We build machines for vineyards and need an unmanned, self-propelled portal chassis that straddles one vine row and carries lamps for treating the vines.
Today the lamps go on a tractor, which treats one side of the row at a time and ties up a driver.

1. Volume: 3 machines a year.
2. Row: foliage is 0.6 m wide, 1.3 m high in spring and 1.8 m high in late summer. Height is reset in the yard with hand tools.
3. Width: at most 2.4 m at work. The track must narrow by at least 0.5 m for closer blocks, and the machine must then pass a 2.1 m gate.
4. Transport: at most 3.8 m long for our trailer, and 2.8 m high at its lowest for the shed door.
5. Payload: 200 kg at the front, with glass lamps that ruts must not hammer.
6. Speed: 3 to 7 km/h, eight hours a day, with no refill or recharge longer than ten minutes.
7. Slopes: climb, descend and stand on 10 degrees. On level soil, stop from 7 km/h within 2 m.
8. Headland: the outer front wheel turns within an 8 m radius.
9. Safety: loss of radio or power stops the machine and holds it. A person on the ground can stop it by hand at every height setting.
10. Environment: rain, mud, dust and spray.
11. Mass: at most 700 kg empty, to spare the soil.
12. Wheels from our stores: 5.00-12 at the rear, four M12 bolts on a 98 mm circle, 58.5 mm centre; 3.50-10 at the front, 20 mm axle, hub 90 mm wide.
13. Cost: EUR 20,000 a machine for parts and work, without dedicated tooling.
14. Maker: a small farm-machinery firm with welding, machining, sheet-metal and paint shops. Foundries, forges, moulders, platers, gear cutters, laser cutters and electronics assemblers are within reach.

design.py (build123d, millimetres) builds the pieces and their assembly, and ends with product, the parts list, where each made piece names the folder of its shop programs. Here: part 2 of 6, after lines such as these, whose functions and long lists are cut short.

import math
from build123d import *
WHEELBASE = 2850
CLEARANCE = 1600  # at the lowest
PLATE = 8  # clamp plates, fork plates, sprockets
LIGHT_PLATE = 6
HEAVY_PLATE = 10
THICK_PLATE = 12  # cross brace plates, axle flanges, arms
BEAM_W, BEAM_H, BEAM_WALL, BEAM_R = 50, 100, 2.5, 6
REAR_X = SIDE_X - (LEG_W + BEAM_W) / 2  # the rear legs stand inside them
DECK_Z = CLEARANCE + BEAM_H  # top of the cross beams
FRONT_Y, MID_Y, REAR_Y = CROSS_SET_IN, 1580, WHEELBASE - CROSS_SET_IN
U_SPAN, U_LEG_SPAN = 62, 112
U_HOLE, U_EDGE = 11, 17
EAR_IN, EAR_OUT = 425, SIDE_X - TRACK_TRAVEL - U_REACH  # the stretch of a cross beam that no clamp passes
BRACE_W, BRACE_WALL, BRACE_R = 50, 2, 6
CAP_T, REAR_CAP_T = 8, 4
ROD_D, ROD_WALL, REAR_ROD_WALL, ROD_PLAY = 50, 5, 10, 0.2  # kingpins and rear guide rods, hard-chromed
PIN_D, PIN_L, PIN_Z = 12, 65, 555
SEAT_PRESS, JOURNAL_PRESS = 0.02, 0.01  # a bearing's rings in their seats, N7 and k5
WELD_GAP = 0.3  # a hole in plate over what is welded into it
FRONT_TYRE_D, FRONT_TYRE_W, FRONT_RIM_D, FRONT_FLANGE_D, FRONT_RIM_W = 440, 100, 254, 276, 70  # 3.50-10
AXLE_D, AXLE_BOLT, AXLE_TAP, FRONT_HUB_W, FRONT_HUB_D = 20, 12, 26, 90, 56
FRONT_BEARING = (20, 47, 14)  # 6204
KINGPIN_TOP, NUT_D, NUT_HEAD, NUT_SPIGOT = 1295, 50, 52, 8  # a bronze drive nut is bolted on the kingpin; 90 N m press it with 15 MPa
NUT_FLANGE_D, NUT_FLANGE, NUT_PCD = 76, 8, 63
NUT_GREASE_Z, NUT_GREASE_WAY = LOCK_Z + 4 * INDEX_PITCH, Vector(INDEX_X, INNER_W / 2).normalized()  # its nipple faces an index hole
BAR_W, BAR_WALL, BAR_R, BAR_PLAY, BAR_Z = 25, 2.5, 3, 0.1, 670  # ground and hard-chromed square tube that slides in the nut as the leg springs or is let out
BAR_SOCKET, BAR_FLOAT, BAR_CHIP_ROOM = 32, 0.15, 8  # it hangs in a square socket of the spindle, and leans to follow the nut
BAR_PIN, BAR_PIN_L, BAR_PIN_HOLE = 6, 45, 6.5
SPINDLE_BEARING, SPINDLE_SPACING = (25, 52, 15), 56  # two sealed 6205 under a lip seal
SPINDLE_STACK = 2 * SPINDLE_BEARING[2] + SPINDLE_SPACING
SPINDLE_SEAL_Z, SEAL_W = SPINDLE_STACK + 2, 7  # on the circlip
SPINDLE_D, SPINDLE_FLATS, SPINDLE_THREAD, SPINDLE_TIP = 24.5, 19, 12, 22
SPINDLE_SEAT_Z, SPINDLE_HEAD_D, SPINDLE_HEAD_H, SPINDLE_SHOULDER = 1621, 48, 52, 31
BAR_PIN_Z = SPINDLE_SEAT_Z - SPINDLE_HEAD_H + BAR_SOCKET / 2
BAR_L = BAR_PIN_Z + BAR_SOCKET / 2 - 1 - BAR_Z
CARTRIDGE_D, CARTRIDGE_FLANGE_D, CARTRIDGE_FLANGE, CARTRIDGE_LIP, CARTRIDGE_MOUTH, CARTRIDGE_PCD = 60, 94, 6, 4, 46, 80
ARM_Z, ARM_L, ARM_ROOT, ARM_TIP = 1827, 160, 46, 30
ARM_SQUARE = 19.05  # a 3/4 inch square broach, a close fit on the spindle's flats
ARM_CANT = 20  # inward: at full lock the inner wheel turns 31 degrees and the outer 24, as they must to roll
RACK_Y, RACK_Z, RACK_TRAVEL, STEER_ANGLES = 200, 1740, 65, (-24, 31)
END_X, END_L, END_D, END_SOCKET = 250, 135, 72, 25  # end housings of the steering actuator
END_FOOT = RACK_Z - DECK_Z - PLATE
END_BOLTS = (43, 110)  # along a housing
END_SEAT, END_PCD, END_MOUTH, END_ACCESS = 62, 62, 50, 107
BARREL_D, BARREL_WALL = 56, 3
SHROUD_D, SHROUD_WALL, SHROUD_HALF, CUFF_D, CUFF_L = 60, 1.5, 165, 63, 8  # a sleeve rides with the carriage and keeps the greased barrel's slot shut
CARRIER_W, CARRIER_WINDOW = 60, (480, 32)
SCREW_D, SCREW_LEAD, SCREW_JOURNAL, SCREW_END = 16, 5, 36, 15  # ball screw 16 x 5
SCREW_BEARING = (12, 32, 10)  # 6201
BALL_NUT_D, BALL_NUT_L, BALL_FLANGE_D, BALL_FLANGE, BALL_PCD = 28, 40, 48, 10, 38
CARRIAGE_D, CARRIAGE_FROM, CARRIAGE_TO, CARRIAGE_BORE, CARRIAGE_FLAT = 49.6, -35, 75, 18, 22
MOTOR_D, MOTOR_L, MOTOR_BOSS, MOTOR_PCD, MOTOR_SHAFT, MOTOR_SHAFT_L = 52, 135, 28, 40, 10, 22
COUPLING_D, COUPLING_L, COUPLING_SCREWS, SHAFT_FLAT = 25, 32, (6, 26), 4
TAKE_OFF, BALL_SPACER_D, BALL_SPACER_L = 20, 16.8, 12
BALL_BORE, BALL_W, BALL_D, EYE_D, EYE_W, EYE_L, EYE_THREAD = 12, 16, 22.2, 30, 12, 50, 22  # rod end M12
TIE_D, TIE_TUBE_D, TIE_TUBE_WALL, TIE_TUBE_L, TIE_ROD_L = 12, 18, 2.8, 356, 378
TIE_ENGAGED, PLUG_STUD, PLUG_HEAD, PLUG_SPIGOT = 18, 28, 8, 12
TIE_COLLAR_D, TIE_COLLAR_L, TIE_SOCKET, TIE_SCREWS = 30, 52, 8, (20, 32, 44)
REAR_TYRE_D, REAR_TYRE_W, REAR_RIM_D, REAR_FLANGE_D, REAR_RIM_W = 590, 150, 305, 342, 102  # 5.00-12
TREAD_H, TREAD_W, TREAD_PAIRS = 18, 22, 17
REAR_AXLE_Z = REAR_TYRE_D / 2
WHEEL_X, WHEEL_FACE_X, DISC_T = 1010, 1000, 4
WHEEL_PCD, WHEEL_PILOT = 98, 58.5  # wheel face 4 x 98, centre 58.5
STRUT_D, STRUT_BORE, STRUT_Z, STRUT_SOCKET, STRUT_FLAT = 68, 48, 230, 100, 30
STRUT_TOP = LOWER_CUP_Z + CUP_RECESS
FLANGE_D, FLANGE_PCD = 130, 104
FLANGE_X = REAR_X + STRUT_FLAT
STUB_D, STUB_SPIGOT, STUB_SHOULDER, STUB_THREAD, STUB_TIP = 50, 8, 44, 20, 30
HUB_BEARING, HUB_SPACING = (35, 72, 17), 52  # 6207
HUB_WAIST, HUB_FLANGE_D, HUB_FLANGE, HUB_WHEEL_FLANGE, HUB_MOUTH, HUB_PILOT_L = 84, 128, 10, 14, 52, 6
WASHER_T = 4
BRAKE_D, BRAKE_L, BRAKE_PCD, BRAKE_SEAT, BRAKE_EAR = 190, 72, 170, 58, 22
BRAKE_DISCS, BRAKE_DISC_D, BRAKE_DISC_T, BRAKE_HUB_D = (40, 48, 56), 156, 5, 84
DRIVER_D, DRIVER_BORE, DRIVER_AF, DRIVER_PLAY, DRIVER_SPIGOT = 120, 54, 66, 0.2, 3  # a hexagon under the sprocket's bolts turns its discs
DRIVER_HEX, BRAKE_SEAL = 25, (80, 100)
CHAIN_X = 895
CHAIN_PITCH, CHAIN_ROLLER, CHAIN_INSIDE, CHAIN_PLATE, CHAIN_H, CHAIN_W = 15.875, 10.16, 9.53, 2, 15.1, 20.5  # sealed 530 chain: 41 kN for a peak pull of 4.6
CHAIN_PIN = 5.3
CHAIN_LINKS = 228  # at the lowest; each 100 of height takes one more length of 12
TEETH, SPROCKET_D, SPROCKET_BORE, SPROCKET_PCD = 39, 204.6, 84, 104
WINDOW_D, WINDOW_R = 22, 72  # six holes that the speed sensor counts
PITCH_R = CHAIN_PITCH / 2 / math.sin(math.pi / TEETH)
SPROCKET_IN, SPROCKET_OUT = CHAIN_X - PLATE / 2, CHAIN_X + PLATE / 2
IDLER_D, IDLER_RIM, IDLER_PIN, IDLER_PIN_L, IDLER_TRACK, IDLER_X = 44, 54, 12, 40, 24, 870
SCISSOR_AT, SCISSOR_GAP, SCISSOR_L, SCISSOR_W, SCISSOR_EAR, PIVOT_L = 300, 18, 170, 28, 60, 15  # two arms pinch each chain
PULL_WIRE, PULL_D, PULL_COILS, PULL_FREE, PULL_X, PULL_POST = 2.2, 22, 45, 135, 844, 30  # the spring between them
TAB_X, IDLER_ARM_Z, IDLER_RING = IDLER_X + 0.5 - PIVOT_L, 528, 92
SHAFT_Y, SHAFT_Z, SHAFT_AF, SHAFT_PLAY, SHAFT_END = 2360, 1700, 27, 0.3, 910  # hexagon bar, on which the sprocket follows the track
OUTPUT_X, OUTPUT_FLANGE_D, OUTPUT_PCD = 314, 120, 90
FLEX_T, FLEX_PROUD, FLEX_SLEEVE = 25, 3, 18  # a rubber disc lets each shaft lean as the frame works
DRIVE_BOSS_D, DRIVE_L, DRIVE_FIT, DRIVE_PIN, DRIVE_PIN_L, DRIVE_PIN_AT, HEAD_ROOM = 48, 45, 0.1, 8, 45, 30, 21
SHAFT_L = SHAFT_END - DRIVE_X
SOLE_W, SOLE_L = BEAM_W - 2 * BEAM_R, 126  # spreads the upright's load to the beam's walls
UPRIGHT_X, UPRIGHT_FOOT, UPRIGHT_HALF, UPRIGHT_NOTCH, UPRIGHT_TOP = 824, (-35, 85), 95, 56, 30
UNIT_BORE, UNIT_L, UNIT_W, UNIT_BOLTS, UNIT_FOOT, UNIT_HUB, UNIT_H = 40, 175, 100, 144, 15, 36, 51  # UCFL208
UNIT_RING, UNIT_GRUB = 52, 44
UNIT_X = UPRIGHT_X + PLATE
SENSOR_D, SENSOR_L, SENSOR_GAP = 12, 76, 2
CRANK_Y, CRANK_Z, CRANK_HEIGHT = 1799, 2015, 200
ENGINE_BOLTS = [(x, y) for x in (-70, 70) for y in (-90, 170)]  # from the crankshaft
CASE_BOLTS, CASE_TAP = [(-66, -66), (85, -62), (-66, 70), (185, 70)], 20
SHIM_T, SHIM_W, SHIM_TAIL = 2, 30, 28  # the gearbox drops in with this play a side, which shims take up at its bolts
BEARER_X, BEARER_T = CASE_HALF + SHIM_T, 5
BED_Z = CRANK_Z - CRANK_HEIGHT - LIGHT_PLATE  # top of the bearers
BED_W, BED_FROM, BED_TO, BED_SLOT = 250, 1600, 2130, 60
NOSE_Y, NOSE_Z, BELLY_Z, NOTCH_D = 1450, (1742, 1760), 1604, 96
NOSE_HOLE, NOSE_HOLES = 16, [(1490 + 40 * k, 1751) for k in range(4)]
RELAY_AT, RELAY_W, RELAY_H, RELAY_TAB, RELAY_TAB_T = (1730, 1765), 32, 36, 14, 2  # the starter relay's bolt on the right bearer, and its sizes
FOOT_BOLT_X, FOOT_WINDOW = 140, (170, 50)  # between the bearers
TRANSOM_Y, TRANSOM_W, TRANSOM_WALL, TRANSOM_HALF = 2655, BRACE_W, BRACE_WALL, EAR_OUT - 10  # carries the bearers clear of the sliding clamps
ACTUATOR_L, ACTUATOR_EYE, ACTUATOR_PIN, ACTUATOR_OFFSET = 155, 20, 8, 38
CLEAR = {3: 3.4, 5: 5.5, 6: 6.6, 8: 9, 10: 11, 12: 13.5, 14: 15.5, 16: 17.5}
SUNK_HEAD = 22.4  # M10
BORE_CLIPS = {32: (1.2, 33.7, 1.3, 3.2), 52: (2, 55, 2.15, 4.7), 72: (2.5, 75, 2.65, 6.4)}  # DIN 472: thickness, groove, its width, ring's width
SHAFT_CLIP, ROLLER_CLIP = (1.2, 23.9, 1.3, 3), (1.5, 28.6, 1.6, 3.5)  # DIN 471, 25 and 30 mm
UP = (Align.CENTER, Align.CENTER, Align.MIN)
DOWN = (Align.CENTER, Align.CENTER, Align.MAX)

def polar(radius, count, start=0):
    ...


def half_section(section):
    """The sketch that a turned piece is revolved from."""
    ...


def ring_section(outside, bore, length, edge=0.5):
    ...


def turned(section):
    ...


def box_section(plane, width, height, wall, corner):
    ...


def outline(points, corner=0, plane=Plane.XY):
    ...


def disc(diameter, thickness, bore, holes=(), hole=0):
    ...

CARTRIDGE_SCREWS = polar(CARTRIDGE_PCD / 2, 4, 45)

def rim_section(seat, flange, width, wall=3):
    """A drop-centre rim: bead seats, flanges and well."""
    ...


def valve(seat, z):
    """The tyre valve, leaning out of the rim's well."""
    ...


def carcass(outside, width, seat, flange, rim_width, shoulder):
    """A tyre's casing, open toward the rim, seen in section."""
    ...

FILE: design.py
def make_front_rim():
    seat, width = FRONT_BEARING[1] - SEAT_PRESS, FRONT_BEARING[2]
    hub = [(seat, FRONT_HUB_W / 2, 0.5), (FRONT_HUB_D, FRONT_HUB_W / 2, 1), (FRONT_HUB_D, 26), (110, 18), (150, 2), (FRONT_RIM_D - 27, 2)]
    inside = [(seat - 5, FRONT_HUB_W / 2 - width), (seat, FRONT_HUB_W / 2 - width)]
    with BuildPart() as rim:
        revolve(half_section(rim_section(FRONT_RIM_D, FRONT_FLANGE_D, FRONT_RIM_W)), Axis.Z)
        half = inside + hub
        revolve(half_section(half + [(d, -z, *edge) for d, z, *edge in half[::-1]]), Axis.Z)
        with PolarLocations(88, 5):  # the bolts that hold the two pressed halves together
            Cylinder(7, 14)
        add(valve(FRONT_RIM_D, 8))
    return rim.part


def make_front_tyre():
    with BuildPart() as tyre:
        revolve(carcass(FRONT_TYRE_D, FRONT_TYRE_W, FRONT_RIM_D, FRONT_FLANGE_D, FRONT_RIM_W, 16), Axis.Z)
        for z, sunk in ((-26, 12), (-9, 5), (9, 5), (26, 12)):  # tread: four grooves, and cross grooves between the blocks
            with BuildSketch(Plane.XY.offset(z - 2)):
                Circle(FRONT_TYRE_D)
                Circle(FRONT_TYRE_D / 2 - sunk, mode=Mode.SUBTRACT)
            extrude(amount=4, mode=Mode.SUBTRACT)
        with BuildSketch(Plane.XZ) as groove:
            with BuildLine():
                ThreePointArc((FRONT_TYRE_D / 2 - 28, -FRONT_TYRE_W / 2), (FRONT_TYRE_D / 2 - 3, 0), (FRONT_TYRE_D / 2 - 28, FRONT_TYRE_W / 2))
                Polyline((FRONT_TYRE_D / 2 - 28, FRONT_TYRE_W / 2), (FRONT_TYRE_D, 0), (FRONT_TYRE_D / 2 - 28, -FRONT_TYRE_W / 2))
            make_face()
        cut = extrude(groove.sketch, amount=2.5, both=True, mode=Mode.PRIVATE)
        with PolarLocations(0, 48):
            add(cut, mode=Mode.SUBTRACT)
    return tyre.part


# ================================================================ steering
NUT_SCREWS, NUT_PILOT, NUT_HOLE = polar(NUT_PCD / 2, 4, 45), ROD_D - 2 * ROD_WALL - 0.2, BAR_W + BAR_PLAY
DRIVE_NUT = [(NUT_HOLE, -NUT_SPIGOT), (NUT_PILOT, -NUT_SPIGOT, 1), (NUT_PILOT, 0), (NUT_FLANGE_D, 0, 0.5), (NUT_FLANGE_D, NUT_FLANGE, 0.5), (NUT_D, NUT_FLANGE),
             (NUT_D, NUT_HEAD, 1), (NUT_HOLE, NUT_HEAD, 3)]
NUT_GROOVE = (36.5, NUT_GREASE_Z - KINGPIN_TOP - 4, 8)  # takes the grease round all four faces: floor, from, width


def make_nut_flange():
    return disc(NUT_FLANGE_D, HEAVY_PLATE, ROD_D + WELD_GAP, NUT_SCREWS, 6)  # M6


def make_drive_nut():
    floor, z, width = NUT_GROOVE
    with BuildPart() as nut:
        revolve(half_section(DRIVE_NUT), Axis.Z)
        Box(NUT_HOLE, NUT_HOLE, 4 * NUT_HEAD, mode=Mode.SUBTRACT)
        with Locations((0, 0, z)):
            Cylinder(floor / 2, width, align=UP, mode=Mode.SUBTRACT)
        with Locations(*NUT_SCREWS):
            Cylinder(CLEAR[6] / 2, NUT_FLANGE, align=UP, mode=Mode.SUBTRACT)
        with BuildSketch(Plane((0, 0, z + width / 2), z_dir=NUT_GREASE_WAY).offset(floor / 2 - 1)):
            Circle(6 / 2)  # M6
        extrude(amount=NUT_D, mode=Mode.SUBTRACT)
    return nut.part


def make_flush_nipple():
    with BuildPart() as nipple:
        with BuildSketch():
            RegularPolygon(7 / 2, 6, major_radius=False)
        extrude(amount=3)
        revolve(shank(6, 5.5), Axis.Z)
        revolve(half_section([(0, 1), (5.5, 3), (0, 3)]), Axis.Z, mode=Mode.SUBTRACT)
    return nipple.part


def make_steering_bar():
    with BuildPart() as bar:
        extrude(box_section(Plane.XY, BAR_W, BAR_W, BAR_WALL, BAR_R), amount=BAR_L)
        with Locations((0, 0, BAR_PIN_Z - BAR_Z)):
            Cylinder(BAR_PIN_HOLE / 2, 2 * BAR_W, rotation=(90, 0, 0), mode=Mode.SUBTRACT)
    return bar.part


ARM_SEAT, SPINDLE_JOURNAL, SOCKET_W = ARM_Z - SPINDLE_SEAT_Z, SPINDLE_BEARING[0] + JOURNAL_PRESS, BAR_W + BAR_FLOAT
SOCKET_FLOOR, JOURNAL_TOP = BAR_SOCKET + BAR_CHIP_ROOM - SPINDLE_HEAD_H, SPINDLE_SEAL_Z + SEAL_W + 2
SPINDLE = [(0, SOCKET_FLOOR), (SOCKET_W, SOCKET_FLOOR), (SOCKET_W, -SPINDLE_HEAD_H, 1), (SPINDLE_HEAD_D, -SPINDLE_HEAD_H, 0.5),
           (SPINDLE_HEAD_D, -5, 0.5), (SPINDLE_SHOULDER, -5), (SPINDLE_SHOULDER, 0), (SPINDLE_JOURNAL, 0),
           (SPINDLE_JOURNAL, JOURNAL_TOP), (SPINDLE_D, JOURNAL_TOP + 2), (SPINDLE_D, ARM_SEAT + THICK_PLATE - 0.5, 0.5), (SPINDLE_THREAD, ARM_SEAT + THICK_PLATE - 0.5),
           (SPINDLE_THREAD, ARM_SEAT + THICK_PLATE + SPINDLE_TIP, 1.2), (0, ARM_SEAT + THICK_PLATE + SPINDLE_TIP)]
SPINDLE_GROOVES = [(SHAFT_CLIP[1], SPINDLE_BEARING[2], SHAFT_CLIP[2]), (9.4, ARM_SEAT + THICK_PLATE - 0.5, 3.15)]  # floor, from, width


def make_steering_spindle():
    with BuildPart() as spindle:
        revolve(half_section(SPINDLE), Axis.Z)
        for floor, z, width in SPINDLE_GROOVES:  # circlip, thread relief
            with BuildSketch(Plane.XY.offset(z)):
                Circle(SPINDLE_D)
                Circle(floor / 2, mode=Mode.SUBTRACT)
            extrude(amount=width, mode=Mode.SUBTRACT)
        with BuildSketch(Plane.XY.offset(ARM_SEAT)):  # square for the arm
            Circle(SPINDLE_D)
            Rectangle(SPINDLE_FLATS, SPINDLE_FLATS, mode=Mode.SUBTRACT)
        extrude(amount=THICK_PLATE, mode=Mode.SUBTRACT)
        with Locations((0, 0, -SPINDLE_HEAD_H)):
            Box(SOCKET_W, SOCKET_W, BAR_SOCKET, align=UP, mode=Mode.SUBTRACT)
        with Locations((0, 0, BAR_PIN_Z - SPINDLE_SEAT_Z)):
            Cylinder(BAR_PIN / 2, 2 * SPINDLE_HEAD_D, rotation=(90, 0, 0), mode=Mode.SUBTRACT)
    return spindle.part


CARTRIDGE_SEAT, CARTRIDGE_TOP = DECK_Z + CAP_T - SPINDLE_SEAT_Z, SPINDLE_SEAL_Z + SEAL_W  # flush with the seal, so that no water stands on it
CARTRIDGE = [(CARTRIDGE_MOUTH, -CARTRIDGE_LIP, 0.5), (CARTRIDGE_D, -CARTRIDGE_LIP, 1), (CARTRIDGE_D, CARTRIDGE_SEAT), (CARTRIDGE_FLANGE_D, CARTRIDGE_SEAT),
             (CARTRIDGE_FLANGE_D, CARTRIDGE_SEAT + CARTRIDGE_FLANGE, 1), (CARTRIDGE_D, CARTRIDGE_SEAT + CARTRIDGE_FLANGE), (CARTRIDGE_D, CARTRIDGE_TOP, 1),
             (SPINDLE_BEARING[1] - SEAT_PRESS, CARTRIDGE_TOP, 0.5), (SPINDLE_BEARING[1] - SEAT_PRESS, 0), (CARTRIDGE_MOUTH, 0)]


def clip_groove(bore, z):
    return BORE_CLIPS[bore][1], z, BORE_CLIPS[bore][2]


CARTRIDGE_GROOVE = clip_groove(SPINDLE_BEARING[1], SPINDLE_STACK)


def make_spindle_housing():
    floor, z, width = CARTRIDGE_GROOVE
    with BuildPart() as housing:
        revolve(half_section(CARTRIDGE), Axis.Z)
        with Locations((0, 0, z)):
            Cylinder(floor / 2, width, align=UP, mode=Mode.SUBTRACT)
        with Locations(*[(x, y, CARTRIDGE_SEAT) for x, y in CARTRIDGE_SCREWS]):
            Cylinder(CLEAR[6] / 2, CARTRIDGE_FLANGE, align=UP, mode=Mode.SUBTRACT)
    return housing.part


SPINDLE_SPACER = ring_section(SPINDLE_BEARING[1] - 0.2, 47, SPINDLE_SPACING)


def make_spindle_spacer():
    return turned(SPINDLE_SPACER)


def make_steering_arm():
    """The left one; turned over, the right."""
    lean = math.asin((ARM_ROOT - ARM_TIP) / 2 / ARM_L)
    root, tip = (ARM_ROOT / 2 * math.cos(lean), ARM_ROOT / 2 * math.sin(lean)), (ARM_TIP / 2 * math.cos(lean), ARM_L + ARM_TIP / 2 * math.sin(lean))
    with BuildPart() as arm:
        with BuildSketch():
            with BuildLine():
                Line(root, tip)
                ThreePointArc(tip, (0, ARM_L + ARM_TIP / 2), (-tip[0], tip[1]))
                Line((-tip[0], tip[1]), (-root[0], root[1]))
                ThreePointArc((-root[0], root[1]), (0, -ARM_ROOT / 2), root)
            make_face()
            with Locations((0, ARM_L)):
                Circle((BALL_BORE + 0.3) / 2, mode=Mode.SUBTRACT)
        extrude(amount=THICK_PLATE)
        with BuildSketch():
            Rectangle(ARM_SQUARE, ARM_SQUARE, rotation=-ARM_CANT)
        extrude(amount=THICK_PLATE, mode=Mode.SUBTRACT)
    return arm.part


def make_steering_carrier():
    """Its two ears are welded on the front cross beam, and end the track slides; the clamps pass in front of it."""
    ear, front, rear = FRONT_Y - BEAM_W / 2 + BEAM_R + 4 - RACK_Y, -CARRIER_W / 2, CARRIER_W / 2
    half = [(EAR_IN, front), (EAR_IN, ear), (EAR_OUT, ear), (EAR_OUT, rear)]
    with BuildPart() as carrier:
        with BuildSketch():
            add(outline(half + [(-x, y) for x, y in half[::-1]], 4))
            SlotOverall(*CARRIER_WINDOW, mode=Mode.SUBTRACT)
            with Locations(*[(side * (END_X + along), 0) for side in (-1, 1) for along in END_BOLTS]):
                Circle(CLEAR[8] / 2, mode=Mode.SUBTRACT)
        extrude(amount=PLATE)
    return carrier.part


END_HOUSING = [(BARREL_D + 0.2, 0, 1), (END_D, 0, 3), (END_D, END_L, 1), (END_MOUTH, END_L, 0.5), (END_MOUTH, END_L - 8), (34, END_L - 8),
               (34, END_SEAT + 26), (SCREW_BEARING[1] - SEAT_PRESS, END_SEAT + 25), (SCREW_BEARING[1] - SEAT_PRESS, END_SEAT), (25, END_SEAT), (25, END_SOCKET), (BARREL_D + 0.2, END_SOCKET)]
END_GROOVE = clip_groove(SCREW_BEARING[1], END_SEAT + 2 * SCREW_BEARING[2])
END_SCREWS, END_TAP = polar(END_PCD / 2, 4, 45), 12


def make_end_housing():
    """Along z from the barrel's side; its foot faces +x."""
    floor, z, width = END_GROOVE
    with BuildPart() as housing:
        revolve(half_section(END_HOUSING), Axis.Z)
        with Locations((0, 0, z)):
            Cylinder(floor / 2, width, align=UP, mode=Mode.SUBTRACT)
        with Locations((END_FOOT + END_D / 2, 0, 0)):
            Box(END_D, END_D, 2 * END_L, mode=Mode.SUBTRACT)
        with Locations(*[(x, y, END_L) for x, y in END_SCREWS]):
            Cylinder(5 / 2, END_TAP, align=DOWN, mode=Mode.SUBTRACT)  # M5
        with BuildSketch(Plane.YZ):
            with Locations(*[(0, along) for along in END_BOLTS]):
                Circle(8 / 2)  # M8
        extrude(amount=END_D, mode=Mode.SUBTRACT)
        with BuildSketch(Plane.YZ):
            with Locations((0, END_SOCKET / 2)):
                Circle(6 / 2)  # M6, locks the barrel
            with Locations((0, END_ACCESS)):
                Circle(8 / 2)  # M8; with its plug out, a key reaches the coupling
        extrude(amount=-END_D, mode=Mode.SUBTRACT)
    return housing.part


BARREL_SLOT = (2 * (TAKE_OFF + RACK_TRAVEL) + BALL_SPACER_D + 2, BALL_SPACER_D + 0.6)


def make_barrel():
    with BuildPart() as barrel:
        with BuildSketch(Plane.YZ):
            Circle(BARREL_D / 2)
            Circle(BARREL_D / 2 - BARREL_WALL, mode=Mode.SUBTRACT)
        extrude(amount=END_X + END_SOCKET, both=True)
        with BuildSketch():
            SlotOverall(*BARREL_SLOT)
        extrude(amount=BARREL_D, mode=Mode.SUBTRACT)
    return barrel.part


SHROUD_HOLE = BALL_SPACER_D + 0.2


def make_slot_sleeve():
    with BuildPart() as sleeve:
        with BuildSketch(Plane.YZ):
            Circle(SHROUD_D / 2)
            Circle(SHROUD_D / 2 - SHROUD_WALL, mode=Mode.SUBTRACT)
        extrude(amount=SHROUD_HALF, both=True)
        with BuildSketch():
            with GridLocations(2 * TAKE_OFF, 0, 2, 1):  # the ball spacers are bedded here in sealant, and take it along
                Circle(SHROUD_HOLE / 2)
        extrude(amount=SHROUD_D, mode=Mode.SUBTRACT)
    return sleeve.part


def make_wiper_cuff():
    """Over the sleeve's end at z = 0; as it is before the barrel spreads its lip."""
    return turned([(SHROUD_D - 1.4, -CUFF_L), (CUFF_D, -CUFF_L, 0.5), (CUFF_D, 2), (BARREL_D + 1.5, CUFF_L), (BARREL_D - 0.4, CUFF_L), (BARREL_D + 1.5, 0), (SHROUD_D - 1.4, 0)])


CARRIAGE = [(CARRIAGE_BORE, CARRIAGE_FROM, 0.5), (CARRIAGE_D, CARRIAGE_FROM, 1), (CARRIAGE_D, CARRIAGE_TO, 1), (BALL_NUT_D + 0.1, CARRIAGE_TO, 0.5),
            (BALL_NUT_D + 0.1, CARRIAGE_TO - BALL_NUT_L - 1), (CARRIAGE_BORE, CARRIAGE_TO - BALL_NUT_L - 1)]
BALL_SCREWS, CARRIAGE_TAP = polar(BALL_PCD / 2, 4, 45), 13


def make_carriage():
    """Along z; the tie rods bolt to the flat that faces -x."""
    with BuildPart() as carriage:
        revolve(half_section(CARRIAGE), Axis.Z)
        with Locations((-CARRIAGE_FLAT - CARRIAGE_D / 2, 0, 0)):
            Box(CARRIAGE_D, CARRIAGE_D, 4 * CARRIAGE_TO, mode=Mode.SUBTRACT)
        with BuildSketch(Plane.YZ):
            with Locations((0, -TAKE_OFF), (0, TAKE_OFF)):
                Circle(BALL_BORE / 2)  # M12
        extrude(amount=-CARRIAGE_D, mode=Mode.SUBTRACT)
        with Locations(*[(x, y, CARRIAGE_TO) for x, y in BALL_SCREWS]):
            Cylinder(5 / 2, CARRIAGE_TAP, align=DOWN, mode=Mode.SUBTRACT)  # M5
    return carriage.part


MOTOR_SCREWS = polar(MOTOR_PCD / 2, 4)


def end_plate(holes):
    with BuildPart() as plate:
        with BuildSketch():
            Circle(END_D / 2)
            with Locations((END_FOOT + END_D / 2, 0)):
                Rectangle(END_D, END_D, mode=Mode.SUBTRACT)
            for places, d in holes:
                with Locations(*places):
                    Circle(d / 2, mode=Mode.SUBTRACT)
        extrude(amount=LIGHT_PLATE)
    return plate.part


def make_motor_plate():
    return end_plate([(END_SCREWS + MOTOR_SCREWS, CLEAR[5]), ([(0, 0)], MOTOR_BOSS + 0.2)])


def make_end_cover():
    return end_plate([(END_SCREWS, CLEAR[5])])


def make_ball_screw():
    half, journal, pressed = END_X + END_SEAT, SCREW_BEARING[0], SCREW_BEARING[0] + JOURNAL_PRESS
    tip = half + SCREW_JOURNAL + SCREW_END
    with BuildPart() as screw:
        revolve(half_section([(0, -half - SCREW_BEARING[2]), (pressed, -half - SCREW_BEARING[2], 0.5), (pressed, -half), (SCREW_D, -half), (SCREW_D, half), (journal, half),
                              (journal, half + SCREW_JOURNAL, 0.5), (MOTOR_SHAFT, half + SCREW_JOURNAL), (MOTOR_SHAFT, tip, 0.5), (0, tip)]), Axis.Z)
        with Locations((-SHAFT_FLAT - MOTOR_SHAFT / 2, 0, tip)):  # flat for the coupling's screw
            Box(MOTOR_SHAFT, MOTOR_SHAFT, SCREW_END - 1, align=DOWN, mode=Mode.SUBTRACT)
    return screw.part


def make_ball_nut():
    with BuildPart() as nut:
        Cylinder(BALL_NUT_D / 2, BALL_NUT_L, align=DOWN)
        with BuildSketch():
            Circle(BALL_FLANGE_D / 2)
            Rectangle(BALL_FLANGE_D - 8, BALL_FLANGE_D, mode=Mode.INTERSECT)
            with Locations(*BALL_SCREWS):
                Circle(CLEAR[5] / 2, mode=Mode.SUBTRACT)
        extrude(amount=BALL_FLANGE)
        Cylinder(SCREW_D / 2 + 0.05, 3 * BALL_NUT_L, mode=Mode.SUBTRACT)
    return nut.part


def make_coupling():
    with BuildPart() as coupling:
        revolve(half_section([(MOTOR_SHAFT, 0), (COUPLING_D, 0, 1), (COUPLING_D, 11), (COUPLING_D - 2, 11), (COUPLING_D - 2, COUPLING_L - 11),
                              (COUPLING_D, COUPLING_L - 11), (COUPLING_D, COUPLING_L, 1), (MOTOR_SHAFT, COUPLING_L)]), Axis.Z)
        with BuildSketch(Plane.YZ):
            with Locations(*[(0, z) for z in COUPLING_SCREWS]):
                Circle(5 / 2)  # M5
        extrude(amount=-COUPLING_D, mode=Mode.SUBTRACT)
    return coupling.part


def make_steering_motor():
    """Its face lies on z = 0 and its shaft points to -z."""
    with BuildPart() as motor:
        revolve(half_section([(MOTOR_SHAFT + 0.1, -2.5), (MOTOR_BOSS, -2.5), (MOTOR_BOSS, 0), (MOTOR_D, 0, 0.5), (MOTOR_D, 44), (MOTOR_D - 2, 44), (MOTOR_D - 2, 46), (MOTOR_D, 46),
                              (MOTOR_D, MOTOR_L - 18), (MOTOR_D - 3, MOTOR_L - 18), (MOTOR_D - 3, MOTOR_L, 4), (0, MOTOR_L), (0, 20), (MOTOR_SHAFT + 0.1, 20)]), Axis.Z)
        with Locations(*MOTOR_SCREWS):
            Cylinder(5 / 2, 10, align=UP, mode=Mode.SUBTRACT)
    return motor.part


def make_steering_motor_shaft():
    with BuildPart() as shaft:
        revolve(half_section([(0, -MOTOR_SHAFT_L), (MOTOR_SHAFT, -MOTOR_SHAFT_L, 0.5), (MOTOR_SHAFT, 19.9), (0, 19.9)]), Axis.Z)
        with Locations((-SHAFT_FLAT - MOTOR_SHAFT / 2, 0, -MOTOR_SHAFT_L)):
            Box(MOTOR_SHAFT, MOTOR_SHAFT, MOTOR_SHAFT_L - 5, align=UP, mode=Mode.SUBTRACT)
    return shaft.part


BALL_SPACER = ring_section(BALL_SPACER_D, BALL_BORE + 0.2, BALL_SPACER_L, 0.3)


def make_ball_spacer():
    return turned(BALL_SPACER)


def make_rod_end():
    """The ball's centre is the origin, its bore lies along y and the tapped shank points to +z."""
    with BuildPart() as body:
        Cylinder(EYE_D / 2, EYE_W, rotation=(90, 0, 0))
        fillet(body.edges().filter_by(GeomType.CIRCLE), 1.8)
        with Locations((0, 0, EYE_L)):
            Cylinder(17.5 / 2, EYE_L - 16, align=DOWN)
        with Locations((0, 0, 15)):
            Box(17, EYE_W - 4, 8)
        with BuildSketch(Plane.XY.offset(EYE_L)):
            RegularPolygon(19 / 2, 6, major_radius=False)
        extrude(amount=-6.5)
        with Locations((0, 0, EYE_L)):
            Cylinder(TIE_D / 2, EYE_THREAD, align=DOWN, mode=Mode.SUBTRACT)
        with Locations((0, EYE_W / 2, 0), (0, -EYE_W / 2, 0)):
            Cylinder(12.3, 1.2, rotation=(90, 0, 0), mode=Mode.SUBTRACT)
        Sphere(BALL_D / 2 + 0.03, mode=Mode.SUBTRACT)
    return body.part


def make_rod_end_ball():
    with BuildPart() as ball:
        Sphere(BALL_D / 2)
        Box(BALL_D + 1, BALL_D + 1, BALL_W, mode=Mode.INTERSECT)
        Cylinder(BALL_BORE / 2, BALL_D, mode=Mode.SUBTRACT)
    return ball.part


TIE_BORE = TIE_TUBE_D - 2 * TIE_TUBE_WALL
TIE_PLUG = [(0, -PLUG_SPIGOT), (TIE_BORE - 0.2, -PLUG_SPIGOT, 0.5), (TIE_BORE - 0.2, 0), (TIE_TUBE_D, 0, 1), (TIE_TUBE_D, PLUG_HEAD, 0.5),
            (TIE_D, PLUG_HEAD), (TIE_D, PLUG_HEAD + PLUG_STUD, 1.2), (0, PLUG_HEAD + PLUG_STUD)]
PLUG_GROOVE = (9.4, PLUG_HEAD, 3.15)


def make_tie_plug():
    floor, z, width = PLUG_GROOVE
    with BuildPart() as plug:
        revolve(half_section(TIE_PLUG), Axis.Z)
        with BuildSketch(Plane.XY.offset(z)):  # thread relief
            Circle(TIE_D)
            Circle(floor / 2, mode=Mode.SUBTRACT)
        extrude(amount=width, mode=Mode.SUBTRACT)
    return plug.part


def make_tie_tube():
    with BuildPart() as tube:
        with BuildSketch():
            Circle(TIE_TUBE_D / 2)
            Circle(TIE_BORE / 2, mode=Mode.SUBTRACT)
        extrude(amount=TIE_TUBE_L)
    return tube.part


TIE_COLLAR = [(TIE_TUBE_D + 0.2, 0, 0.5), (TIE_COLLAR_D, 0, 2), (TIE_COLLAR_D, TIE_COLLAR_L, 2), (TIE_D + 0.2, TIE_COLLAR_L, 0.5), (TIE_D + 0.2, TIE_SOCKET), (TIE_TUBE_D + 0.2, TIE_SOCKET)]


def make_tie_collar():
    with BuildPart() as collar:
        revolve(half_section(TIE_COLLAR), Axis.Z)
        with BuildSketch(Plane.XZ):
            with Locations(*[(0, z) for z in TIE_SCREWS]):
                Circle(8 / 2)  # M8, to hold the rod at its length
        extrude(amount=-TIE_COLLAR_D, mode=Mode.SUBTRACT)
    return collar.part


def make_tie_rod():
    with BuildPart() as rod:
        Cylinder(TIE_D / 2, TIE_ROD_L, align=UP)
        chamfer(rod.edges().filter_by(GeomType.CIRCLE), 0.5)
    return rod.part


# ================================================================ rear struts, hubs and wheels
STRUT_L = STRUT_TOP - STRUT_Z
STRUT_FLAT_L = REAR_AXLE_Z - STRUT_Z + FLANGE_D / 2 + 5
STRUT = [(STRUT_BORE, 0), (STRUT_D, 0), (STRUT_D, STRUT_L, 1), (ROD_D + ROD_PLAY, STRUT_L, 1), (ROD_D + ROD_PLAY, STRUT_L - STRUT_SOCKET), (STRUT_BORE, STRUT_L - STRUT_SOCKET)]
FLANGE_BOLTS, BRAKE_SCREWS = polar(FLANGE_PCD / 2, 4, 45), polar(BRAKE_PCD / 2, 4)


def make_strut():
    """Open below, so that it and the guide rod drain."""
    with BuildPart() as strut:
        revolve(half_section(STRUT), Axis.Z)
        with Locations((STRUT_FLAT + STRUT_D / 2, 0, 0)):  # seat of the flange
            Box(STRUT_D, STRUT_D, STRUT_FLAT_L, align=UP, mode=Mode.SUBTRACT)
        with BuildSketch(Plane.XZ):
            with Locations((0, PIN_Z - STRUT_Z)):
                Circle(PIN_D / 2)
        extrude(amount=STRUT_D, both=True, mode=Mode.SUBTRACT)
    return strut.part


def make_strut_flange():
    return disc(FLANGE_D, THICK_PLATE, STUB_D + WELD_GAP, FLANGE_BOLTS, 10)  # M10

def make_axle_flange():
    """Its four ears carry the brake."""
    with BuildPart() as flange:
        with BuildSketch():
            Circle(FLANGE_D / 2)
            for angle in (0, 90):
                SlotCenterToCenter(BRAKE_PCD, BRAKE_EAR, rotation=angle)
            Circle((STUB_D + WELD_GAP) / 2, mode=Mode.SUBTRACT)
            with Locations(*BRAKE_SCREWS):
                Circle(8 / 2, mode=Mode.SUBTRACT)  # M8
        extrude(amount=THICK_PLATE)
        with Locations(*[(x, y, THICK_PLATE) for x, y in FLANGE_BOLTS]):
            CounterSinkHole(CLEAR[10] / 2, SUNK_HEAD / 2, counter_sink_angle=90)
    return flange.part


STUB_X = FLANGE_X + THICK_PLATE
STUB_SEAT = SPROCKET_OUT - STUB_X
HUB_STACK = 2 * HUB_BEARING[2] + HUB_SPACING
STUB_AXLE = [(0, -STUB_SPIGOT), (STUB_D, -STUB_SPIGOT, 1), (STUB_D, STUB_SEAT - 20), (STUB_SHOULDER, STUB_SEAT - 12), (STUB_SHOULDER, STUB_SEAT), (HUB_BEARING[0], STUB_SEAT),
             (HUB_BEARING[0], STUB_SEAT + HUB_STACK - 1, 1), (STUB_THREAD, STUB_SEAT + HUB_STACK - 1), (STUB_THREAD, STUB_SEAT + HUB_STACK + STUB_TIP, 1.2), (0, STUB_SEAT + HUB_STACK + STUB_TIP)]
STUB_GROOVE = (17.7, STUB_SEAT + HUB_STACK - 1, 3.15)


def make_stub_axle():
    floor, z, width = STUB_GROOVE
    with BuildPart() as axle:
        revolve(half_section(STUB_AXLE), Axis.Z)
        with BuildSketch(Plane.XY.offset(z)):  # thread relief
            Circle(STUB_THREAD)
            Circle(floor / 2, mode=Mode.SUBTRACT)
        extrude(amount=width, mode=Mode.SUBTRACT)
    return axle.part


HUB_FACE = WHEEL_FACE_X - SPROCKET_OUT
WHEEL_HUB = [(HUB_BEARING[1] - SEAT_PRESS, -PLATE, 1), (SPROCKET_BORE, -PLATE, 0.5), (SPROCKET_BORE, 0), (HUB_FLANGE_D, 0, 0.5), (HUB_FLANGE_D, HUB_FACE, 1), (WHEEL_PILOT, HUB_FACE),
             (WHEEL_PILOT, HUB_FACE + HUB_PILOT_L, 0.5), (HUB_MOUTH, HUB_FACE + HUB_PILOT_L, 0.5), (HUB_MOUTH, HUB_STACK), (HUB_BEARING[1] - SEAT_PRESS, HUB_STACK)]
HUB_NECK = (HUB_WAIST, HUB_FLANGE, HUB_FACE - HUB_WHEEL_FLANGE - HUB_FLANGE)
HUB_GROOVE = clip_groove(HUB_BEARING[1], -BORE_CLIPS[HUB_BEARING[1]][2])
SPROCKET_BOLTS, WHEEL_BOLTS = polar(SPROCKET_PCD / 2, 6, 30), polar(WHEEL_PCD / 2, 4, 45)


def make_wheel_hub():
    with BuildPart() as hub:
        revolve(half_section(WHEEL_HUB), Axis.Z)
        with BuildSketch(Plane.XY.offset(HUB_NECK[1])):
            Circle(HUB_FLANGE_D)
            Circle(HUB_NECK[0] / 2, mode=Mode.SUBTRACT)
        extrude(amount=HUB_NECK[2], mode=Mode.SUBTRACT)
        with Locations((0, 0, HUB_GROOVE[1])):
            Cylinder(HUB_GROOVE[0] / 2, HUB_GROOVE[2], align=UP, mode=Mode.SUBTRACT)
        with Locations(*SPROCKET_BOLTS):
            Cylinder(8 / 2, HUB_FLANGE, align=UP, mode=Mode.SUBTRACT)  # M8
        with Locations(*[(x, y, HUB_FACE) for x, y in WHEEL_BOLTS]):
            Cylinder(12 / 2, HUB_WHEEL_FLANGE, align=DOWN, mode=Mode.SUBTRACT)  # M12
    return hub.part


INNER_SPACER = ring_section(STUB_SHOULDER, HUB_BEARING[0] + 0.2, HUB_SPACING)
OUTER_SPACER = ring_section(HUB_BEARING[1] - 0.2, 65, HUB_SPACING)


def make_inner_spacer():
    return turned(INNER_SPACER)


def make_outer_spacer():
    return turned(OUTER_SPACER)


def make_hub_washer():
    return disc(STUB_SHOULDER, WASHER_T, STUB_THREAD + 1)


BRAKE_X = STUB_X + THICK_PLATE
PACK_FROM, PACK_TO = BRAKE_DISCS[0], BRAKE_DISCS[-1] + BRAKE_DISC_T


def make_brake():
    """Magnet, springs, fixed plates and cover, from the axle flange outward; the plates stand released"""
    with BuildPart() as brake:
        revolve(half_section([(STUB_D + 12, 0), (BRAKE_D, 0, 1), (BRAKE_D, BRAKE_L, 3), (BRAKE_SEAL[1], BRAKE_L), (BRAKE_SEAL[1], BRAKE_L - SEAL_W), (BRAKE_HUB_D + 2, BRAKE_L - SEAL_W),
                              (BRAKE_HUB_D + 2, PACK_FROM - 0.1), (STUB_D + 12, PACK_FROM - 0.1)]), Axis.Z)
        with Locations(*[(0, 0, z - 0.1) for z in BRAKE_DISCS]):
            Cylinder(BRAKE_DISC_D / 2 + 1, BRAKE_DISC_T + 0.2, align=UP, mode=Mode.SUBTRACT)
        with BuildSketch(Plane.XY.offset(PACK_FROM - 8)):  # seam between magnet and cover
            Circle(BRAKE_D)
            Circle(BRAKE_D / 2 - 1, mode=Mode.SUBTRACT)
        extrude(amount=1.5, mode=Mode.SUBTRACT)
        with Locations(*[(x, y, BRAKE_L) for x, y in BRAKE_SCREWS]):
            CounterBoreHole(8.4 / 2, 14 / 2, BRAKE_L - BRAKE_SEAT)
    return brake.part


def make_brake_rotor():
    with BuildPart() as rotor:
        with Locations((0, 0, PACK_FROM)):
            Cylinder(BRAKE_HUB_D / 2, PACK_TO - PACK_FROM, align=UP)
        with Locations(*[(0, 0, z) for z in BRAKE_DISCS]):
            Cylinder(BRAKE_DISC_D / 2, BRAKE_DISC_T, align=UP)
        with BuildSketch():
            RegularPolygon((DRIVER_AF + DRIVER_PLAY) / 2, 6, major_radius=False)
        extrude(amount=BRAKE_L, mode=Mode.SUBTRACT)
    return rotor.part


DRIVER_L = SPROCKET_IN - BRAKE_X - PACK_FROM - 1
BRAKE_DRIVER = [(DRIVER_BORE, -DRIVER_SPIGOT, 0.5), (HUB_BEARING[1] - 0.2, -DRIVER_SPIGOT, 0.5), (HUB_BEARING[1] - 0.2, 0), (DRIVER_D, 0, 0.5), (DRIVER_D, LIGHT_PLATE, 0.5),
                (BRAKE_SEAL[0], LIGHT_PLATE), (BRAKE_SEAL[0], DRIVER_L, 4), (DRIVER_BORE, DRIVER_L, 0.5)]


def make_brake_driver():
    """From the sprocket's inner face inward; the brake's seal runs on its collar."""
    with BuildPart() as driver:
        revolve(half_section(BRAKE_DRIVER), Axis.Z)
        with BuildSketch(Plane.XY.offset(DRIVER_HEX)):
            Circle(BRAKE_SEAL[0])
            RegularPolygon(DRIVER_AF / 2, 6, major_radius=False, mode=Mode.SUBTRACT)
        extrude(amount=DRIVER_L, mode=Mode.SUBTRACT)
        with Locations(*SPROCKET_BOLTS):
            Cylinder(CLEAR[8] / 2, LIGHT_PLATE, align=UP, mode=Mode.SUBTRACT)
    return driver.part


def make_rear_rim():
    """Its outer side faces +z."""
    face = WHEEL_FACE_X - WHEEL_X
    with BuildPart() as rim:
        revolve(half_section(rim_section(REAR_RIM_D, REAR_FLANGE_D, REAR_RIM_W)), Axis.Z)
        dish = [(WHEEL_PILOT + 0.2, face), (140, face), (180, face + 14), (REAR_RIM_D - 27, face + 14)]
        revolve(half_section(dish + [(d, z + DISC_T) for d, z in dish[::-1]]), Axis.Z)
        with Locations(*WHEEL_BOLTS):
            Cylinder(CLEAR[12] / 2, REAR_RIM_W, mode=Mode.SUBTRACT)
        with PolarLocations(115, 6):
            Cylinder(7, REAR_RIM_W, mode=Mode.SUBTRACT)
        add(valve(REAR_RIM_D, 16))
    return rim.part


def tread_bar(hand, angle):
    """One bar of the chevron tread, from the crown over the shoulder."""
    casing, half = REAR_TYRE_D - 2 * TREAD_H, REAR_TYRE_W / 2
    section = [(REAR_TYRE_D, -10), (REAR_TYRE_D, 22), (REAR_TYRE_D - 14, half - 14), (casing - 24, half), (casing - 76, half),
               (casing - 76, half - 11), (casing - 30, half - 24), (casing - 8, -10)]
    plan = [(2, -12), (TREAD_W + 8, -12), (TREAD_W + 66, 50), (TREAD_W + 72, REAR_TYRE_W), (72, REAR_TYRE_W), (64, 52)]
    with BuildPart() as bar:
        revolve(half_section([(d, hand * z) for d, z in section[::hand]]), Axis.Z, revolution_arc=60)
        extrude(outline([(y, hand * z) for y, z in plan[::hand]], plane=Plane.YZ), amount=REAR_TYRE_D, mode=Mode.INTERSECT)
    return bar.part.rotate(Axis.Z, angle)


def make_rear_tyre():
    with BuildPart() as tyre:
        revolve(carcass(REAR_TYRE_D - 2 * TREAD_H, REAR_TYRE_W - 10, REAR_RIM_D, REAR_FLANGE_D, REAR_RIM_W, 14), Axis.Z)
        add([tread_bar((-1) ** k, k * 180 / TREAD_PAIRS) for k in range(2 * TREAD_PAIRS)])
    return tyre.part


# ================================================================ chains and upper shafts
def make_sprocket():
    """39 teeth for chain 530; a gap lies on +x."""
    seat, open_by = CHAIN_ROLLER / 2 + 0.15, math.radians(30)
    foot = (PITCH_R - seat * math.sin(open_by), seat * math.cos(open_by))
    with BuildSketch() as gap:
        with BuildLine():
            tip = (foot[0] + 8 * math.cos(open_by), foot[1] + 8 * math.sin(open_by))
            ThreePointArc(foot, (PITCH_R - seat, 0), (foot[0], -foot[1]))
            Polyline(foot, tip, (tip[0], -tip[1]), (foot[0], -foot[1]))
        make_face()
    with BuildPart() as sprocket:
        with BuildSketch():
            Circle(SPROCKET_D / 2)
            with PolarLocations(0, TEETH):
                add(gap.sketch, mode=Mode.SUBTRACT)
            Circle((SPROCKET_BORE + 0.2) / 2, mode=Mode.SUBTRACT)
            with Locations(*SPROCKET_BOLTS):
                Circle(CLEAR[8] / 2, mode=Mode.SUBTRACT)
            with PolarLocations(WINDOW_R, 6):
                Circle(WINDOW_D / 2, mode=Mode.SUBTRACT)
        extrude(amount=PLATE / 2, both=True)
    return sprocket.part


CHAIN_UP = Vector(SHAFT_Y - WHEELBASE, SHAFT_Z - REAR_AXLE_Z).normalized()  # in (y, z)
CHAIN_BACK = CHAIN_UP.rotate(Axis.Z, -90)
PIVOTS = {run: Vector(WHEELBASE, REAR_AXLE_Z) + CHAIN_UP * SCISSOR_AT + CHAIN_BACK * (run * SCISSOR_GAP) for run in (-1, 1)}  # front and rear run


def on_scissor(run, lean, along, out=0):
    """A point of the arm on that run, when it leans so far out."""
    return PIVOTS[run] + CHAIN_UP * (out * math.sin(lean) - along * math.cos(lean)) + CHAIN_BACK * (run * (along * math.sin(lean) + out * math.cos(lean)))


def chain_path(lean):
    """Runs and wraps of the chain in (y, z), each with its length in pitches; it goes anticlockwise, down the front."""
    front, rear = [(tuple(on_scissor(run, lean, SCISSOR_L))[:2], -math.hypot(IDLER_D + CHAIN_H + 0.1, CHAIN_PITCH) / 2) for run in PIVOTS]
    wheels = [((SHAFT_Y, SHAFT_Z), PITCH_R), front, ((WHEELBASE, REAR_AXLE_Z), PITCH_R), rear]
    runs = []
    for (a, ra), (b, rb) in zip(wheels, wheels[1:] + wheels[:1]):
        gap = math.dist(a, b)
        runs.append((math.atan2(b[1] - a[1], b[0] - a[0]) - math.asin((rb - ra) / gap) - math.pi / 2, math.sqrt(gap ** 2 - (rb - ra) ** 2)))
    path = []
    for (centre, r), (arrive, _), (leave, run) in zip(wheels, runs[-1:] + runs[:-1], runs):
        wrap = (leave - arrive) % math.tau if r > 0 else -((arrive - leave) % math.tau)
        path.append((centre, r, arrive, wrap, wrap * TEETH / math.tau if r > 0 else wrap * r / CHAIN_PITCH, run / CHAIN_PITCH))
    return path


def tensioned_idler():
    """How far both arms lean out when the chain's links just go round."""
    low, high = 0, math.pi / 5
    while high - low > 1e-5:
        middle = (low + high) / 2
        low, high = (middle, high) if sum(leg[4] + leg[5] for leg in chain_path(middle)) > CHAIN_LINKS else (low, middle)
    return low


def chain_pins():
    """The first roller lies in a gap of the upper sprocket."""
    path, pins = chain_path(IDLER_LEAN), []
    passed = -(-path[0][2] * TEETH / math.tau % 1)
    for centre, r, arrive, wrap, wrapped, run in path:
        while len(pins) < min(passed + wrapped + run, CHAIN_LINKS):
            s = len(pins) - passed
            angle, on = arrive + wrap * min(s / wrapped, 1), max(s - wrapped, 0) * CHAIN_PITCH
            pins.append(Vector(centre[0] + r * math.cos(angle) - on * math.sin(angle), centre[1] + r * math.sin(angle) + on * math.cos(angle)))
        passed += wrapped + run
    return pins


IDLER_LEAN = tensioned_idler()
PULL_FITTED = (on_scissor(1, IDLER_LEAN, SCISSOR_L, SCISSOR_EAR) - on_scissor(-1, IDLER_LEAN, SCISSOR_L, SCISSOR_EAR)).length - ACTUATOR_PIN - PULL_WIRE


def tooth_phase(y, z):
    """The turn of the sprocket at (y, z) that lays its gaps under the rollers."""
    pin = next(p for p in chain_pins() if abs(math.dist((p.X, p.Y), (y, z)) - PITCH_R) < 0.001)
    return math.atan2(pin.Y - z, pin.X - y) % (math.tau / TEETH)


def make_leg_chain():
    """Drawn in place in (y, z), its width along its own z."""
    links, ends = [], [(-CHAIN_PITCH / 2, 0), (CHAIN_PITCH / 2, 0)]
    for inside, across in ((CHAIN_INSIDE, CHAIN_ROLLER), (CHAIN_W - 2 * CHAIN_PLATE, CHAIN_PIN)):  # inner link with rollers, outer link with pins
        with BuildPart() as link:
            for z in (inside / 2, -inside / 2 - CHAIN_PLATE):
                with BuildSketch(Plane.XY.offset(z)) as plate:
                    Rectangle(CHAIN_PITCH + CHAIN_H - 1, CHAIN_H)
                    chamfer(plate.vertices(), 4.5)
                extrude(amount=CHAIN_PLATE)
            with Locations(*ends):
                Cylinder(across / 2, inside)
                if across > CHAIN_PIN:
                    Hole(CHAIN_PIN / 2 + 0.02)
        links.append(link.part.solids())
    pins = chain_pins()
    places = [Location((p + q) / 2, (0, 0, math.degrees(math.atan2(q.Y - p.Y, q.X - p.X)))) for p, q in zip(pins, pins[1:] + pins[:1])]
    return Part(Compound([solid.moved(place) for k, place in enumerate(places) for solid in links[k % 2]]).wrapped)


IDLER_W, IDLER_TRACK_Z = IDLER_PIN_L - 0.4, CHAIN_X - IDLER_X - 0.2 - IDLER_TRACK / 2
IDLER_ROLLER = ring_section(IDLER_RIM, IDLER_PIN + 0.2, IDLER_W)


def make_idler_roller():
    with BuildPart() as roller:
        revolve(half_section(IDLER_ROLLER), Axis.Z)
        with BuildSketch(Plane.XY.offset(IDLER_TRACK_Z)):
            Circle(IDLER_RIM)
            Circle(IDLER_D / 2, mode=Mode.SUBTRACT)
        extrude(amount=IDLER_TRACK, mode=Mode.SUBTRACT)
    return roller.part


TAB_FROM, TAB_TO = PIVOTS[-1].X - SCISSOR_GAP, PIVOTS[1].X + SCISSOR_GAP


def make_idler_arm():
    """A band round the strut, and an arm that reaches out and forward to the tab."""
    out, front, rear = TAB_X - REAR_X, TAB_FROM - WHEELBASE - 4, TAB_TO - WHEELBASE + 4
    with BuildPart() as arm:
        with BuildSketch():
            Circle(IDLER_RING / 2)
            Polygon((-30, -25), (out - 4 * PLATE, front), (out, front), (out, rear), (40, 0), align=None)
            Circle((STRUT_D + WELD_GAP) / 2, mode=Mode.SUBTRACT)
        extrude(amount=PLATE / 2, both=True)
    return arm.part


def make_idler_tab():
    """In place in (y, z)."""
    low = IDLER_ARM_Z + PLATE / 2
    with BuildPart() as tab:
        with BuildSketch() as shape:
            Polygon((TAB_FROM, low), (TAB_TO, low), (TAB_TO, PIVOTS[1].Y + 1.3 * SCISSOR_GAP), (TAB_FROM, PIVOTS[-1].Y + SCISSOR_GAP), align=None)
            fillet(shape.vertices().sort_by(Axis.Y)[2:], 10)
            with Locations(*PIVOTS.values()):
                Circle(10 / 2, mode=Mode.SUBTRACT)  # M10
        extrude(amount=HEAVY_PLATE / 2, both=True)
    return tab.part


SCISSOR_TAPS = [((SCISSOR_L, 0), 10), ((SCISSOR_L, SCISSOR_EAR), 6)]  # for the roller's pin and the spring's


def make_scissor_arm():
    with BuildPart() as arm:
        with BuildSketch():
            with Locations((SCISSOR_L / 2, 0)):
                SlotCenterToCenter(SCISSOR_L, SCISSOR_W)
            with Locations((SCISSOR_L, SCISSOR_EAR / 2)):
                SlotCenterToCenter(SCISSOR_EAR, 18, rotation=90)
            for at, d in SCISSOR_TAPS + [((0, 0), IDLER_PIN + 0.2)]:
                with Locations(at):
                    Circle(d / 2, mode=Mode.SUBTRACT)
        extrude(amount=THICK_PLATE / 2, both=True)
    return arm.part


def make_tension_spring():
    with BuildPart() as spring:
        with BuildSketch():
            Circle(PULL_D / 2)
            Circle(PULL_D / 2 - PULL_WIRE, mode=Mode.SUBTRACT)
        extrude(amount=PULL_FITTED)
    return spring.part


def make_upper_shaft():
    with BuildPart() as shaft:
        with BuildSketch():
            RegularPolygon(SHAFT_AF / 2, 6, major_radius=False)
        extrude(amount=SHAFT_L)
        with Locations((0, 0, DRIVE_PIN_AT)):
            Cylinder(DRIVE_PIN / 2, DRIVE_BOSS_D, rotation=(90, 0, 0), mode=Mode.SUBTRACT)
    return shaft.part


OUTPUT_BOLTS, DRIVE_BOLTS = polar(OUTPUT_PCD / 2, 4, 45), polar(OUTPUT_PCD / 2, 4)
SHAFT_FLANGE = [(SHAFT_AF + DRIVE_FIT, 0, 1), (OUTPUT_FLANGE_D, 0, 0.5), (OUTPUT_FLANGE_D, HEAVY_PLATE, 0.5), (DRIVE_BOSS_D, HEAVY_PLATE, 2), (DRIVE_BOSS_D, DRIVE_L, 1), (SHAFT_AF + DRIVE_FIT, DRIVE_L, 1)]


def make_flex_disc():
    """Four plain sleeves bear on the gearbox's flange at z = 0, and four tapped ones on the shaft's."""
    with BuildPart() as flex:
        with BuildSketch(Plane.XY.offset(FLEX_PROUD)):
            Circle(OUTPUT_FLANGE_D / 2)
            Circle(DRIVE_BOSS_D / 2, mode=Mode.SUBTRACT)
        extrude(amount=FLEX_T)
        for places, z, bore in ((OUTPUT_BOLTS, 0, 10.2), (DRIVE_BOLTS, FLEX_PROUD, 10)):
            with Locations(*[(x, y, z) for x, y in places]):
                Cylinder(FLEX_SLEEVE / 2, FLEX_T + FLEX_PROUD, align=UP)
                Cylinder(bore / 2, FLEX_T + FLEX_PROUD, align=UP, mode=Mode.SUBTRACT)
    return flex.part


def make_shaft_flange():
    with BuildPart() as flange:
        revolve(half_section(SHAFT_FLANGE), Axis.Z)
        with BuildSketch():
            RegularPolygon((SHAFT_AF + DRIVE_FIT) / 2, 6, major_radius=False)
            with Locations(*DRIVE_BOLTS):
                Circle(CLEAR[10] / 2)
            with Locations(*OUTPUT_BOLTS):  # clear of the disc's other screws
                Circle(HEAD_ROOM / 2)
        extrude(amount=DRIVE_L, mode=Mode.SUBTRACT)
        with Locations((0, 0, DRIVE_PIN_AT)):
            Cylinder(DRIVE_PIN / 2, 2 * DRIVE_BOSS_D, rotation=(90, 0, 0), mode=Mode.SUBTRACT)
    return flange.part


SLEEVE_L = SPROCKET_IN - PLATE - UNIT_X + 2
SPROCKET_HUB = [(SHAFT_AF + SHAFT_PLAY, -SLEEVE_L - PLATE, 1), (UNIT_BORE, -SLEEVE_L - PLATE, 1), (UNIT_BORE, -PLATE), (OUTPUT_FLANGE_D, -PLATE, 0.5), (OUTPUT_FLANGE_D, 0, 0.5),
                (SPROCKET_BORE, 0), (SPROCKET_BORE, PLATE, 0.5), (SHAFT_AF + SHAFT_PLAY, PLATE, 1)]


def make_sprocket_hub():
    with BuildPart() as hub:
        revolve(half_section(SPROCKET_HUB), Axis.Z)
        with BuildSketch():
            RegularPolygon((SHAFT_AF + SHAFT_PLAY) / 2, 6, major_radius=False)
        extrude(amount=2 * SLEEVE_L, both=True, mode=Mode.SUBTRACT)
        with Locations(*SPROCKET_BOLTS):
            Cylinder(8 / 2, PLATE, align=DOWN, mode=Mode.SUBTRACT)  # M8
    return hub.part


def make_upright_sole():
    with BuildPart() as sole:
        with BuildSketch():
            RectangleRounded(SOLE_W, SOLE_L, 4)
        extrude(amount=PLATE)
    return sole.part


def make_bearing_upright():
    low = CLEARANCE + PLATE - SHAFT_Z
    with BuildPart() as upright:
        with BuildSketch() as shape:
            Polygon((UPRIGHT_FOOT[0], low), (UPRIGHT_FOOT[1], low), (UPRIGHT_HALF, -UPRIGHT_TOP), (UPRIGHT_HALF, UPRIGHT_TOP),
                    (-UPRIGHT_HALF, UPRIGHT_TOP), (-UPRIGHT_HALF, -UPRIGHT_TOP), (UPRIGHT_FOOT[0], low + 48), align=None)
            fillet(shape.vertices().group_by(Axis.Y)[-1], 12)
            with Locations((0, UPRIGHT_TOP)):
                SlotCenterToCenter(2 * UPRIGHT_TOP, UPRIGHT_NOTCH, rotation=90, mode=Mode.SUBTRACT)
            with GridLocations(UNIT_BOLTS, 0, 2, 1):
                Circle(CLEAR[14] / 2, mode=Mode.SUBTRACT)
            with Locations((0, -WINDOW_R)):
                Circle(SENSOR_D / 2, mode=Mode.SUBTRACT)  # M12 x 1
        extrude(amount=PLATE / 2, both=True)
    return upright.part


def make_flange_unit():
    with BuildPart() as unit:
        with BuildSketch():
            end = (UNIT_L - UNIT_BOLTS) / 2
            lean = math.acos((UNIT_W / 2 - end) / (UNIT_BOLTS / 2))
            Circle(UNIT_W / 2)
            with Locations((-UNIT_BOLTS / 2, 0), (UNIT_BOLTS / 2, 0)):
                Circle(end)
            near, far = (UNIT_W / 2 * math.cos(lean), UNIT_W / 2 * math.sin(lean)), (UNIT_BOLTS / 2 + end * math.cos(lean), end * math.sin(lean))
            Polygon(*[(sx * x, sy * y) for sx, sy, pair in ((1, 1, (far, near)), (-1, 1, (near, far)), (-1, -1, (far, near)), (1, -1, (near, far))) for x, y in pair], align=None)
            with Locations((-UNIT_BOLTS / 2, 0), (UNIT_BOLTS / 2, 0)):
                Circle(8, mode=Mode.SUBTRACT)
        extrude(amount=UNIT_FOOT)
        Cone(UNIT_W / 2 - 1, UNIT_W / 2 - 4, UNIT_HUB, align=UP)
        Cylinder(UNIT_RING / 2 + 0.05, UNIT_HUB, align=UP, mode=Mode.SUBTRACT)
        with Locations((0, 0, 21)):
            Cylinder(UNIT_RING / 2 + 4.05, 10.1, mode=Mode.SUBTRACT)
    return unit.part


def make_flange_unit_ring():
    with BuildPart() as ring:
        revolve(half_section([(UNIT_BORE, 2), (UNIT_RING, 2), (UNIT_RING, 16), (UNIT_RING + 8, 16), (UNIT_RING + 8, 26), (UNIT_RING, 26), (UNIT_RING, UNIT_H), (UNIT_BORE, UNIT_H)]), Axis.Z)
        with Locations((0, 0, UNIT_GRUB)):
            Cylinder(8 / 2, UNIT_RING + 2, rotation=(90, 0, 0), mode=Mode.SUBTRACT)  # M8
    return ring.part


def make_speed_sensor():
    return turned([(0, 0), (SENSOR_D, 0, 0.5), (SENSOR_D, SENSOR_L, 0.5), (0, SENSOR_L)])


# ================================================================ subframe
def make_bearer():
    """In place in (y, z): it carries the engine's bed, and the gearbox hangs between two of them."""
    foot, axle = DECK_Z + PLATE, SHAFT_Y
    with BuildPart() as bearer:
        with BuildSketch():
            add(outline([(NOSE_Y, NOSE_Z[0]), (MID_Y - 50, foot), (axle - 250, foot), (axle - 110, BELLY_Z), (axle + 130, BELLY_Z), (TRANSOM_Y - TRANSOM_W / 2, DECK_Z - TRANSOM_W + BRACE_R),
                         (TRANSOM_Y - TRANSOM_W / 2, DECK_Z), (TRANSOM_Y + TRANSOM_W / 2 - BRACE_R, DECK_Z), (TRANSOM_Y + TRANSOM_W / 2 - BRACE_R, DECK_Z + 20), (axle + 205, BED_Z), (BED_FROM, BED_Z), (NOSE_Y, NOSE_Z[1])]))
            with Locations((axle, BED_Z)):  # the axle housing drops in here
                SlotCenterToCenter(2 * (BED_Z - SHAFT_Z), NOTCH_D, rotation=90, mode=Mode.SUBTRACT)
            with Locations(RELAY_AT):
                Circle(CLEAR[6] / 2, mode=Mode.SUBTRACT)
            with Locations(*[(axle + y, SHAFT_Z + z) for y, z in CASE_BOLTS]):
                Circle(CLEAR[12] / 2, mode=Mode.SUBTRACT)
            with Locations(*NOSE_HOLES):
                Circle(NOSE_HOLE / 2, mode=Mode.SUBTRACT)
        extrude(amount=BEARER_T)
    return bearer.part


def make_bearer_shim():
    """Pushed in over its bolt, toward -y."""
    with BuildPart() as shim:
        with BuildSketch():
            with Locations((0, (SHIM_TAIL - SHIM_W / 2) / 2)):
                RectangleRounded(SHIM_W, SHIM_TAIL + SHIM_W / 2, 3)
            with Locations((0, -SHIM_W / 2)):
                SlotCenterToCenter(SHIM_W, CLEAR[12], rotation=90, mode=Mode.SUBTRACT)
        extrude(amount=SHIM_T)
    return shim.part


def make_engine_bed():
    with BuildPart() as bed:
        with BuildSketch():
            with Locations((0, (BED_FROM + BED_TO) / 2 - CRANK_Y)):
                RectangleRounded(BED_W, BED_TO - BED_FROM, 8)
                RectangleRounded(96, BED_TO - BED_FROM - 100, 30, mode=Mode.SUBTRACT)  # under the drain plug
            with Locations(*ENGINE_BOLTS):  # the engine slides forward to tension the belts
                SlotCenterToCenter(BED_SLOT, CLEAR[12], rotation=90, mode=Mode.SUBTRACT)
        extrude(amount=LIGHT_PLATE)
    return bed.part


def make_subframe_foot():
    with BuildPart() as foot:
        with BuildSketch():
            RectangleRounded(2 * (FOOT_BOLT_X + U_EDGE), U_SPAN + 2 * U_EDGE, 6)
            RectangleRounded(*FOOT_WINDOW, 12, mode=Mode.SUBTRACT)
            with GridLocations(2 * FOOT_BOLT_X, U_SPAN, 2, 2):
                Circle(U_HOLE / 2, mode=Mode.SUBTRACT)
        extrude(amount=PLATE)
    return foot.part


def make_transom():
    with BuildPart() as transom:
        extrude(box_section(Plane.YZ, TRANSOM_W, TRANSOM_W, TRANSOM_WALL, BRACE_R), amount=TRANSOM_HALF, both=True)
    return transom.part


def make_transom_ear():
    """Rests on the rear cross beam, and ends the track slide."""
    front, rear = TRANSOM_Y - TRANSOM_W / 2 + 12 - REAR_Y, U_SPAN / 2 + U_EDGE
    with BuildPart() as ear:
        with BuildSketch():
            with Locations((0, (front + rear) / 2)):
                RectangleRounded(EAR_OUT - EAR_IN, rear - front, 4)
            with GridLocations(0, U_SPAN, 1, 2):
                Circle(U_HOLE / 2, mode=Mode.SUBTRACT)
        extrude(amount=PLATE)
    return ear.part
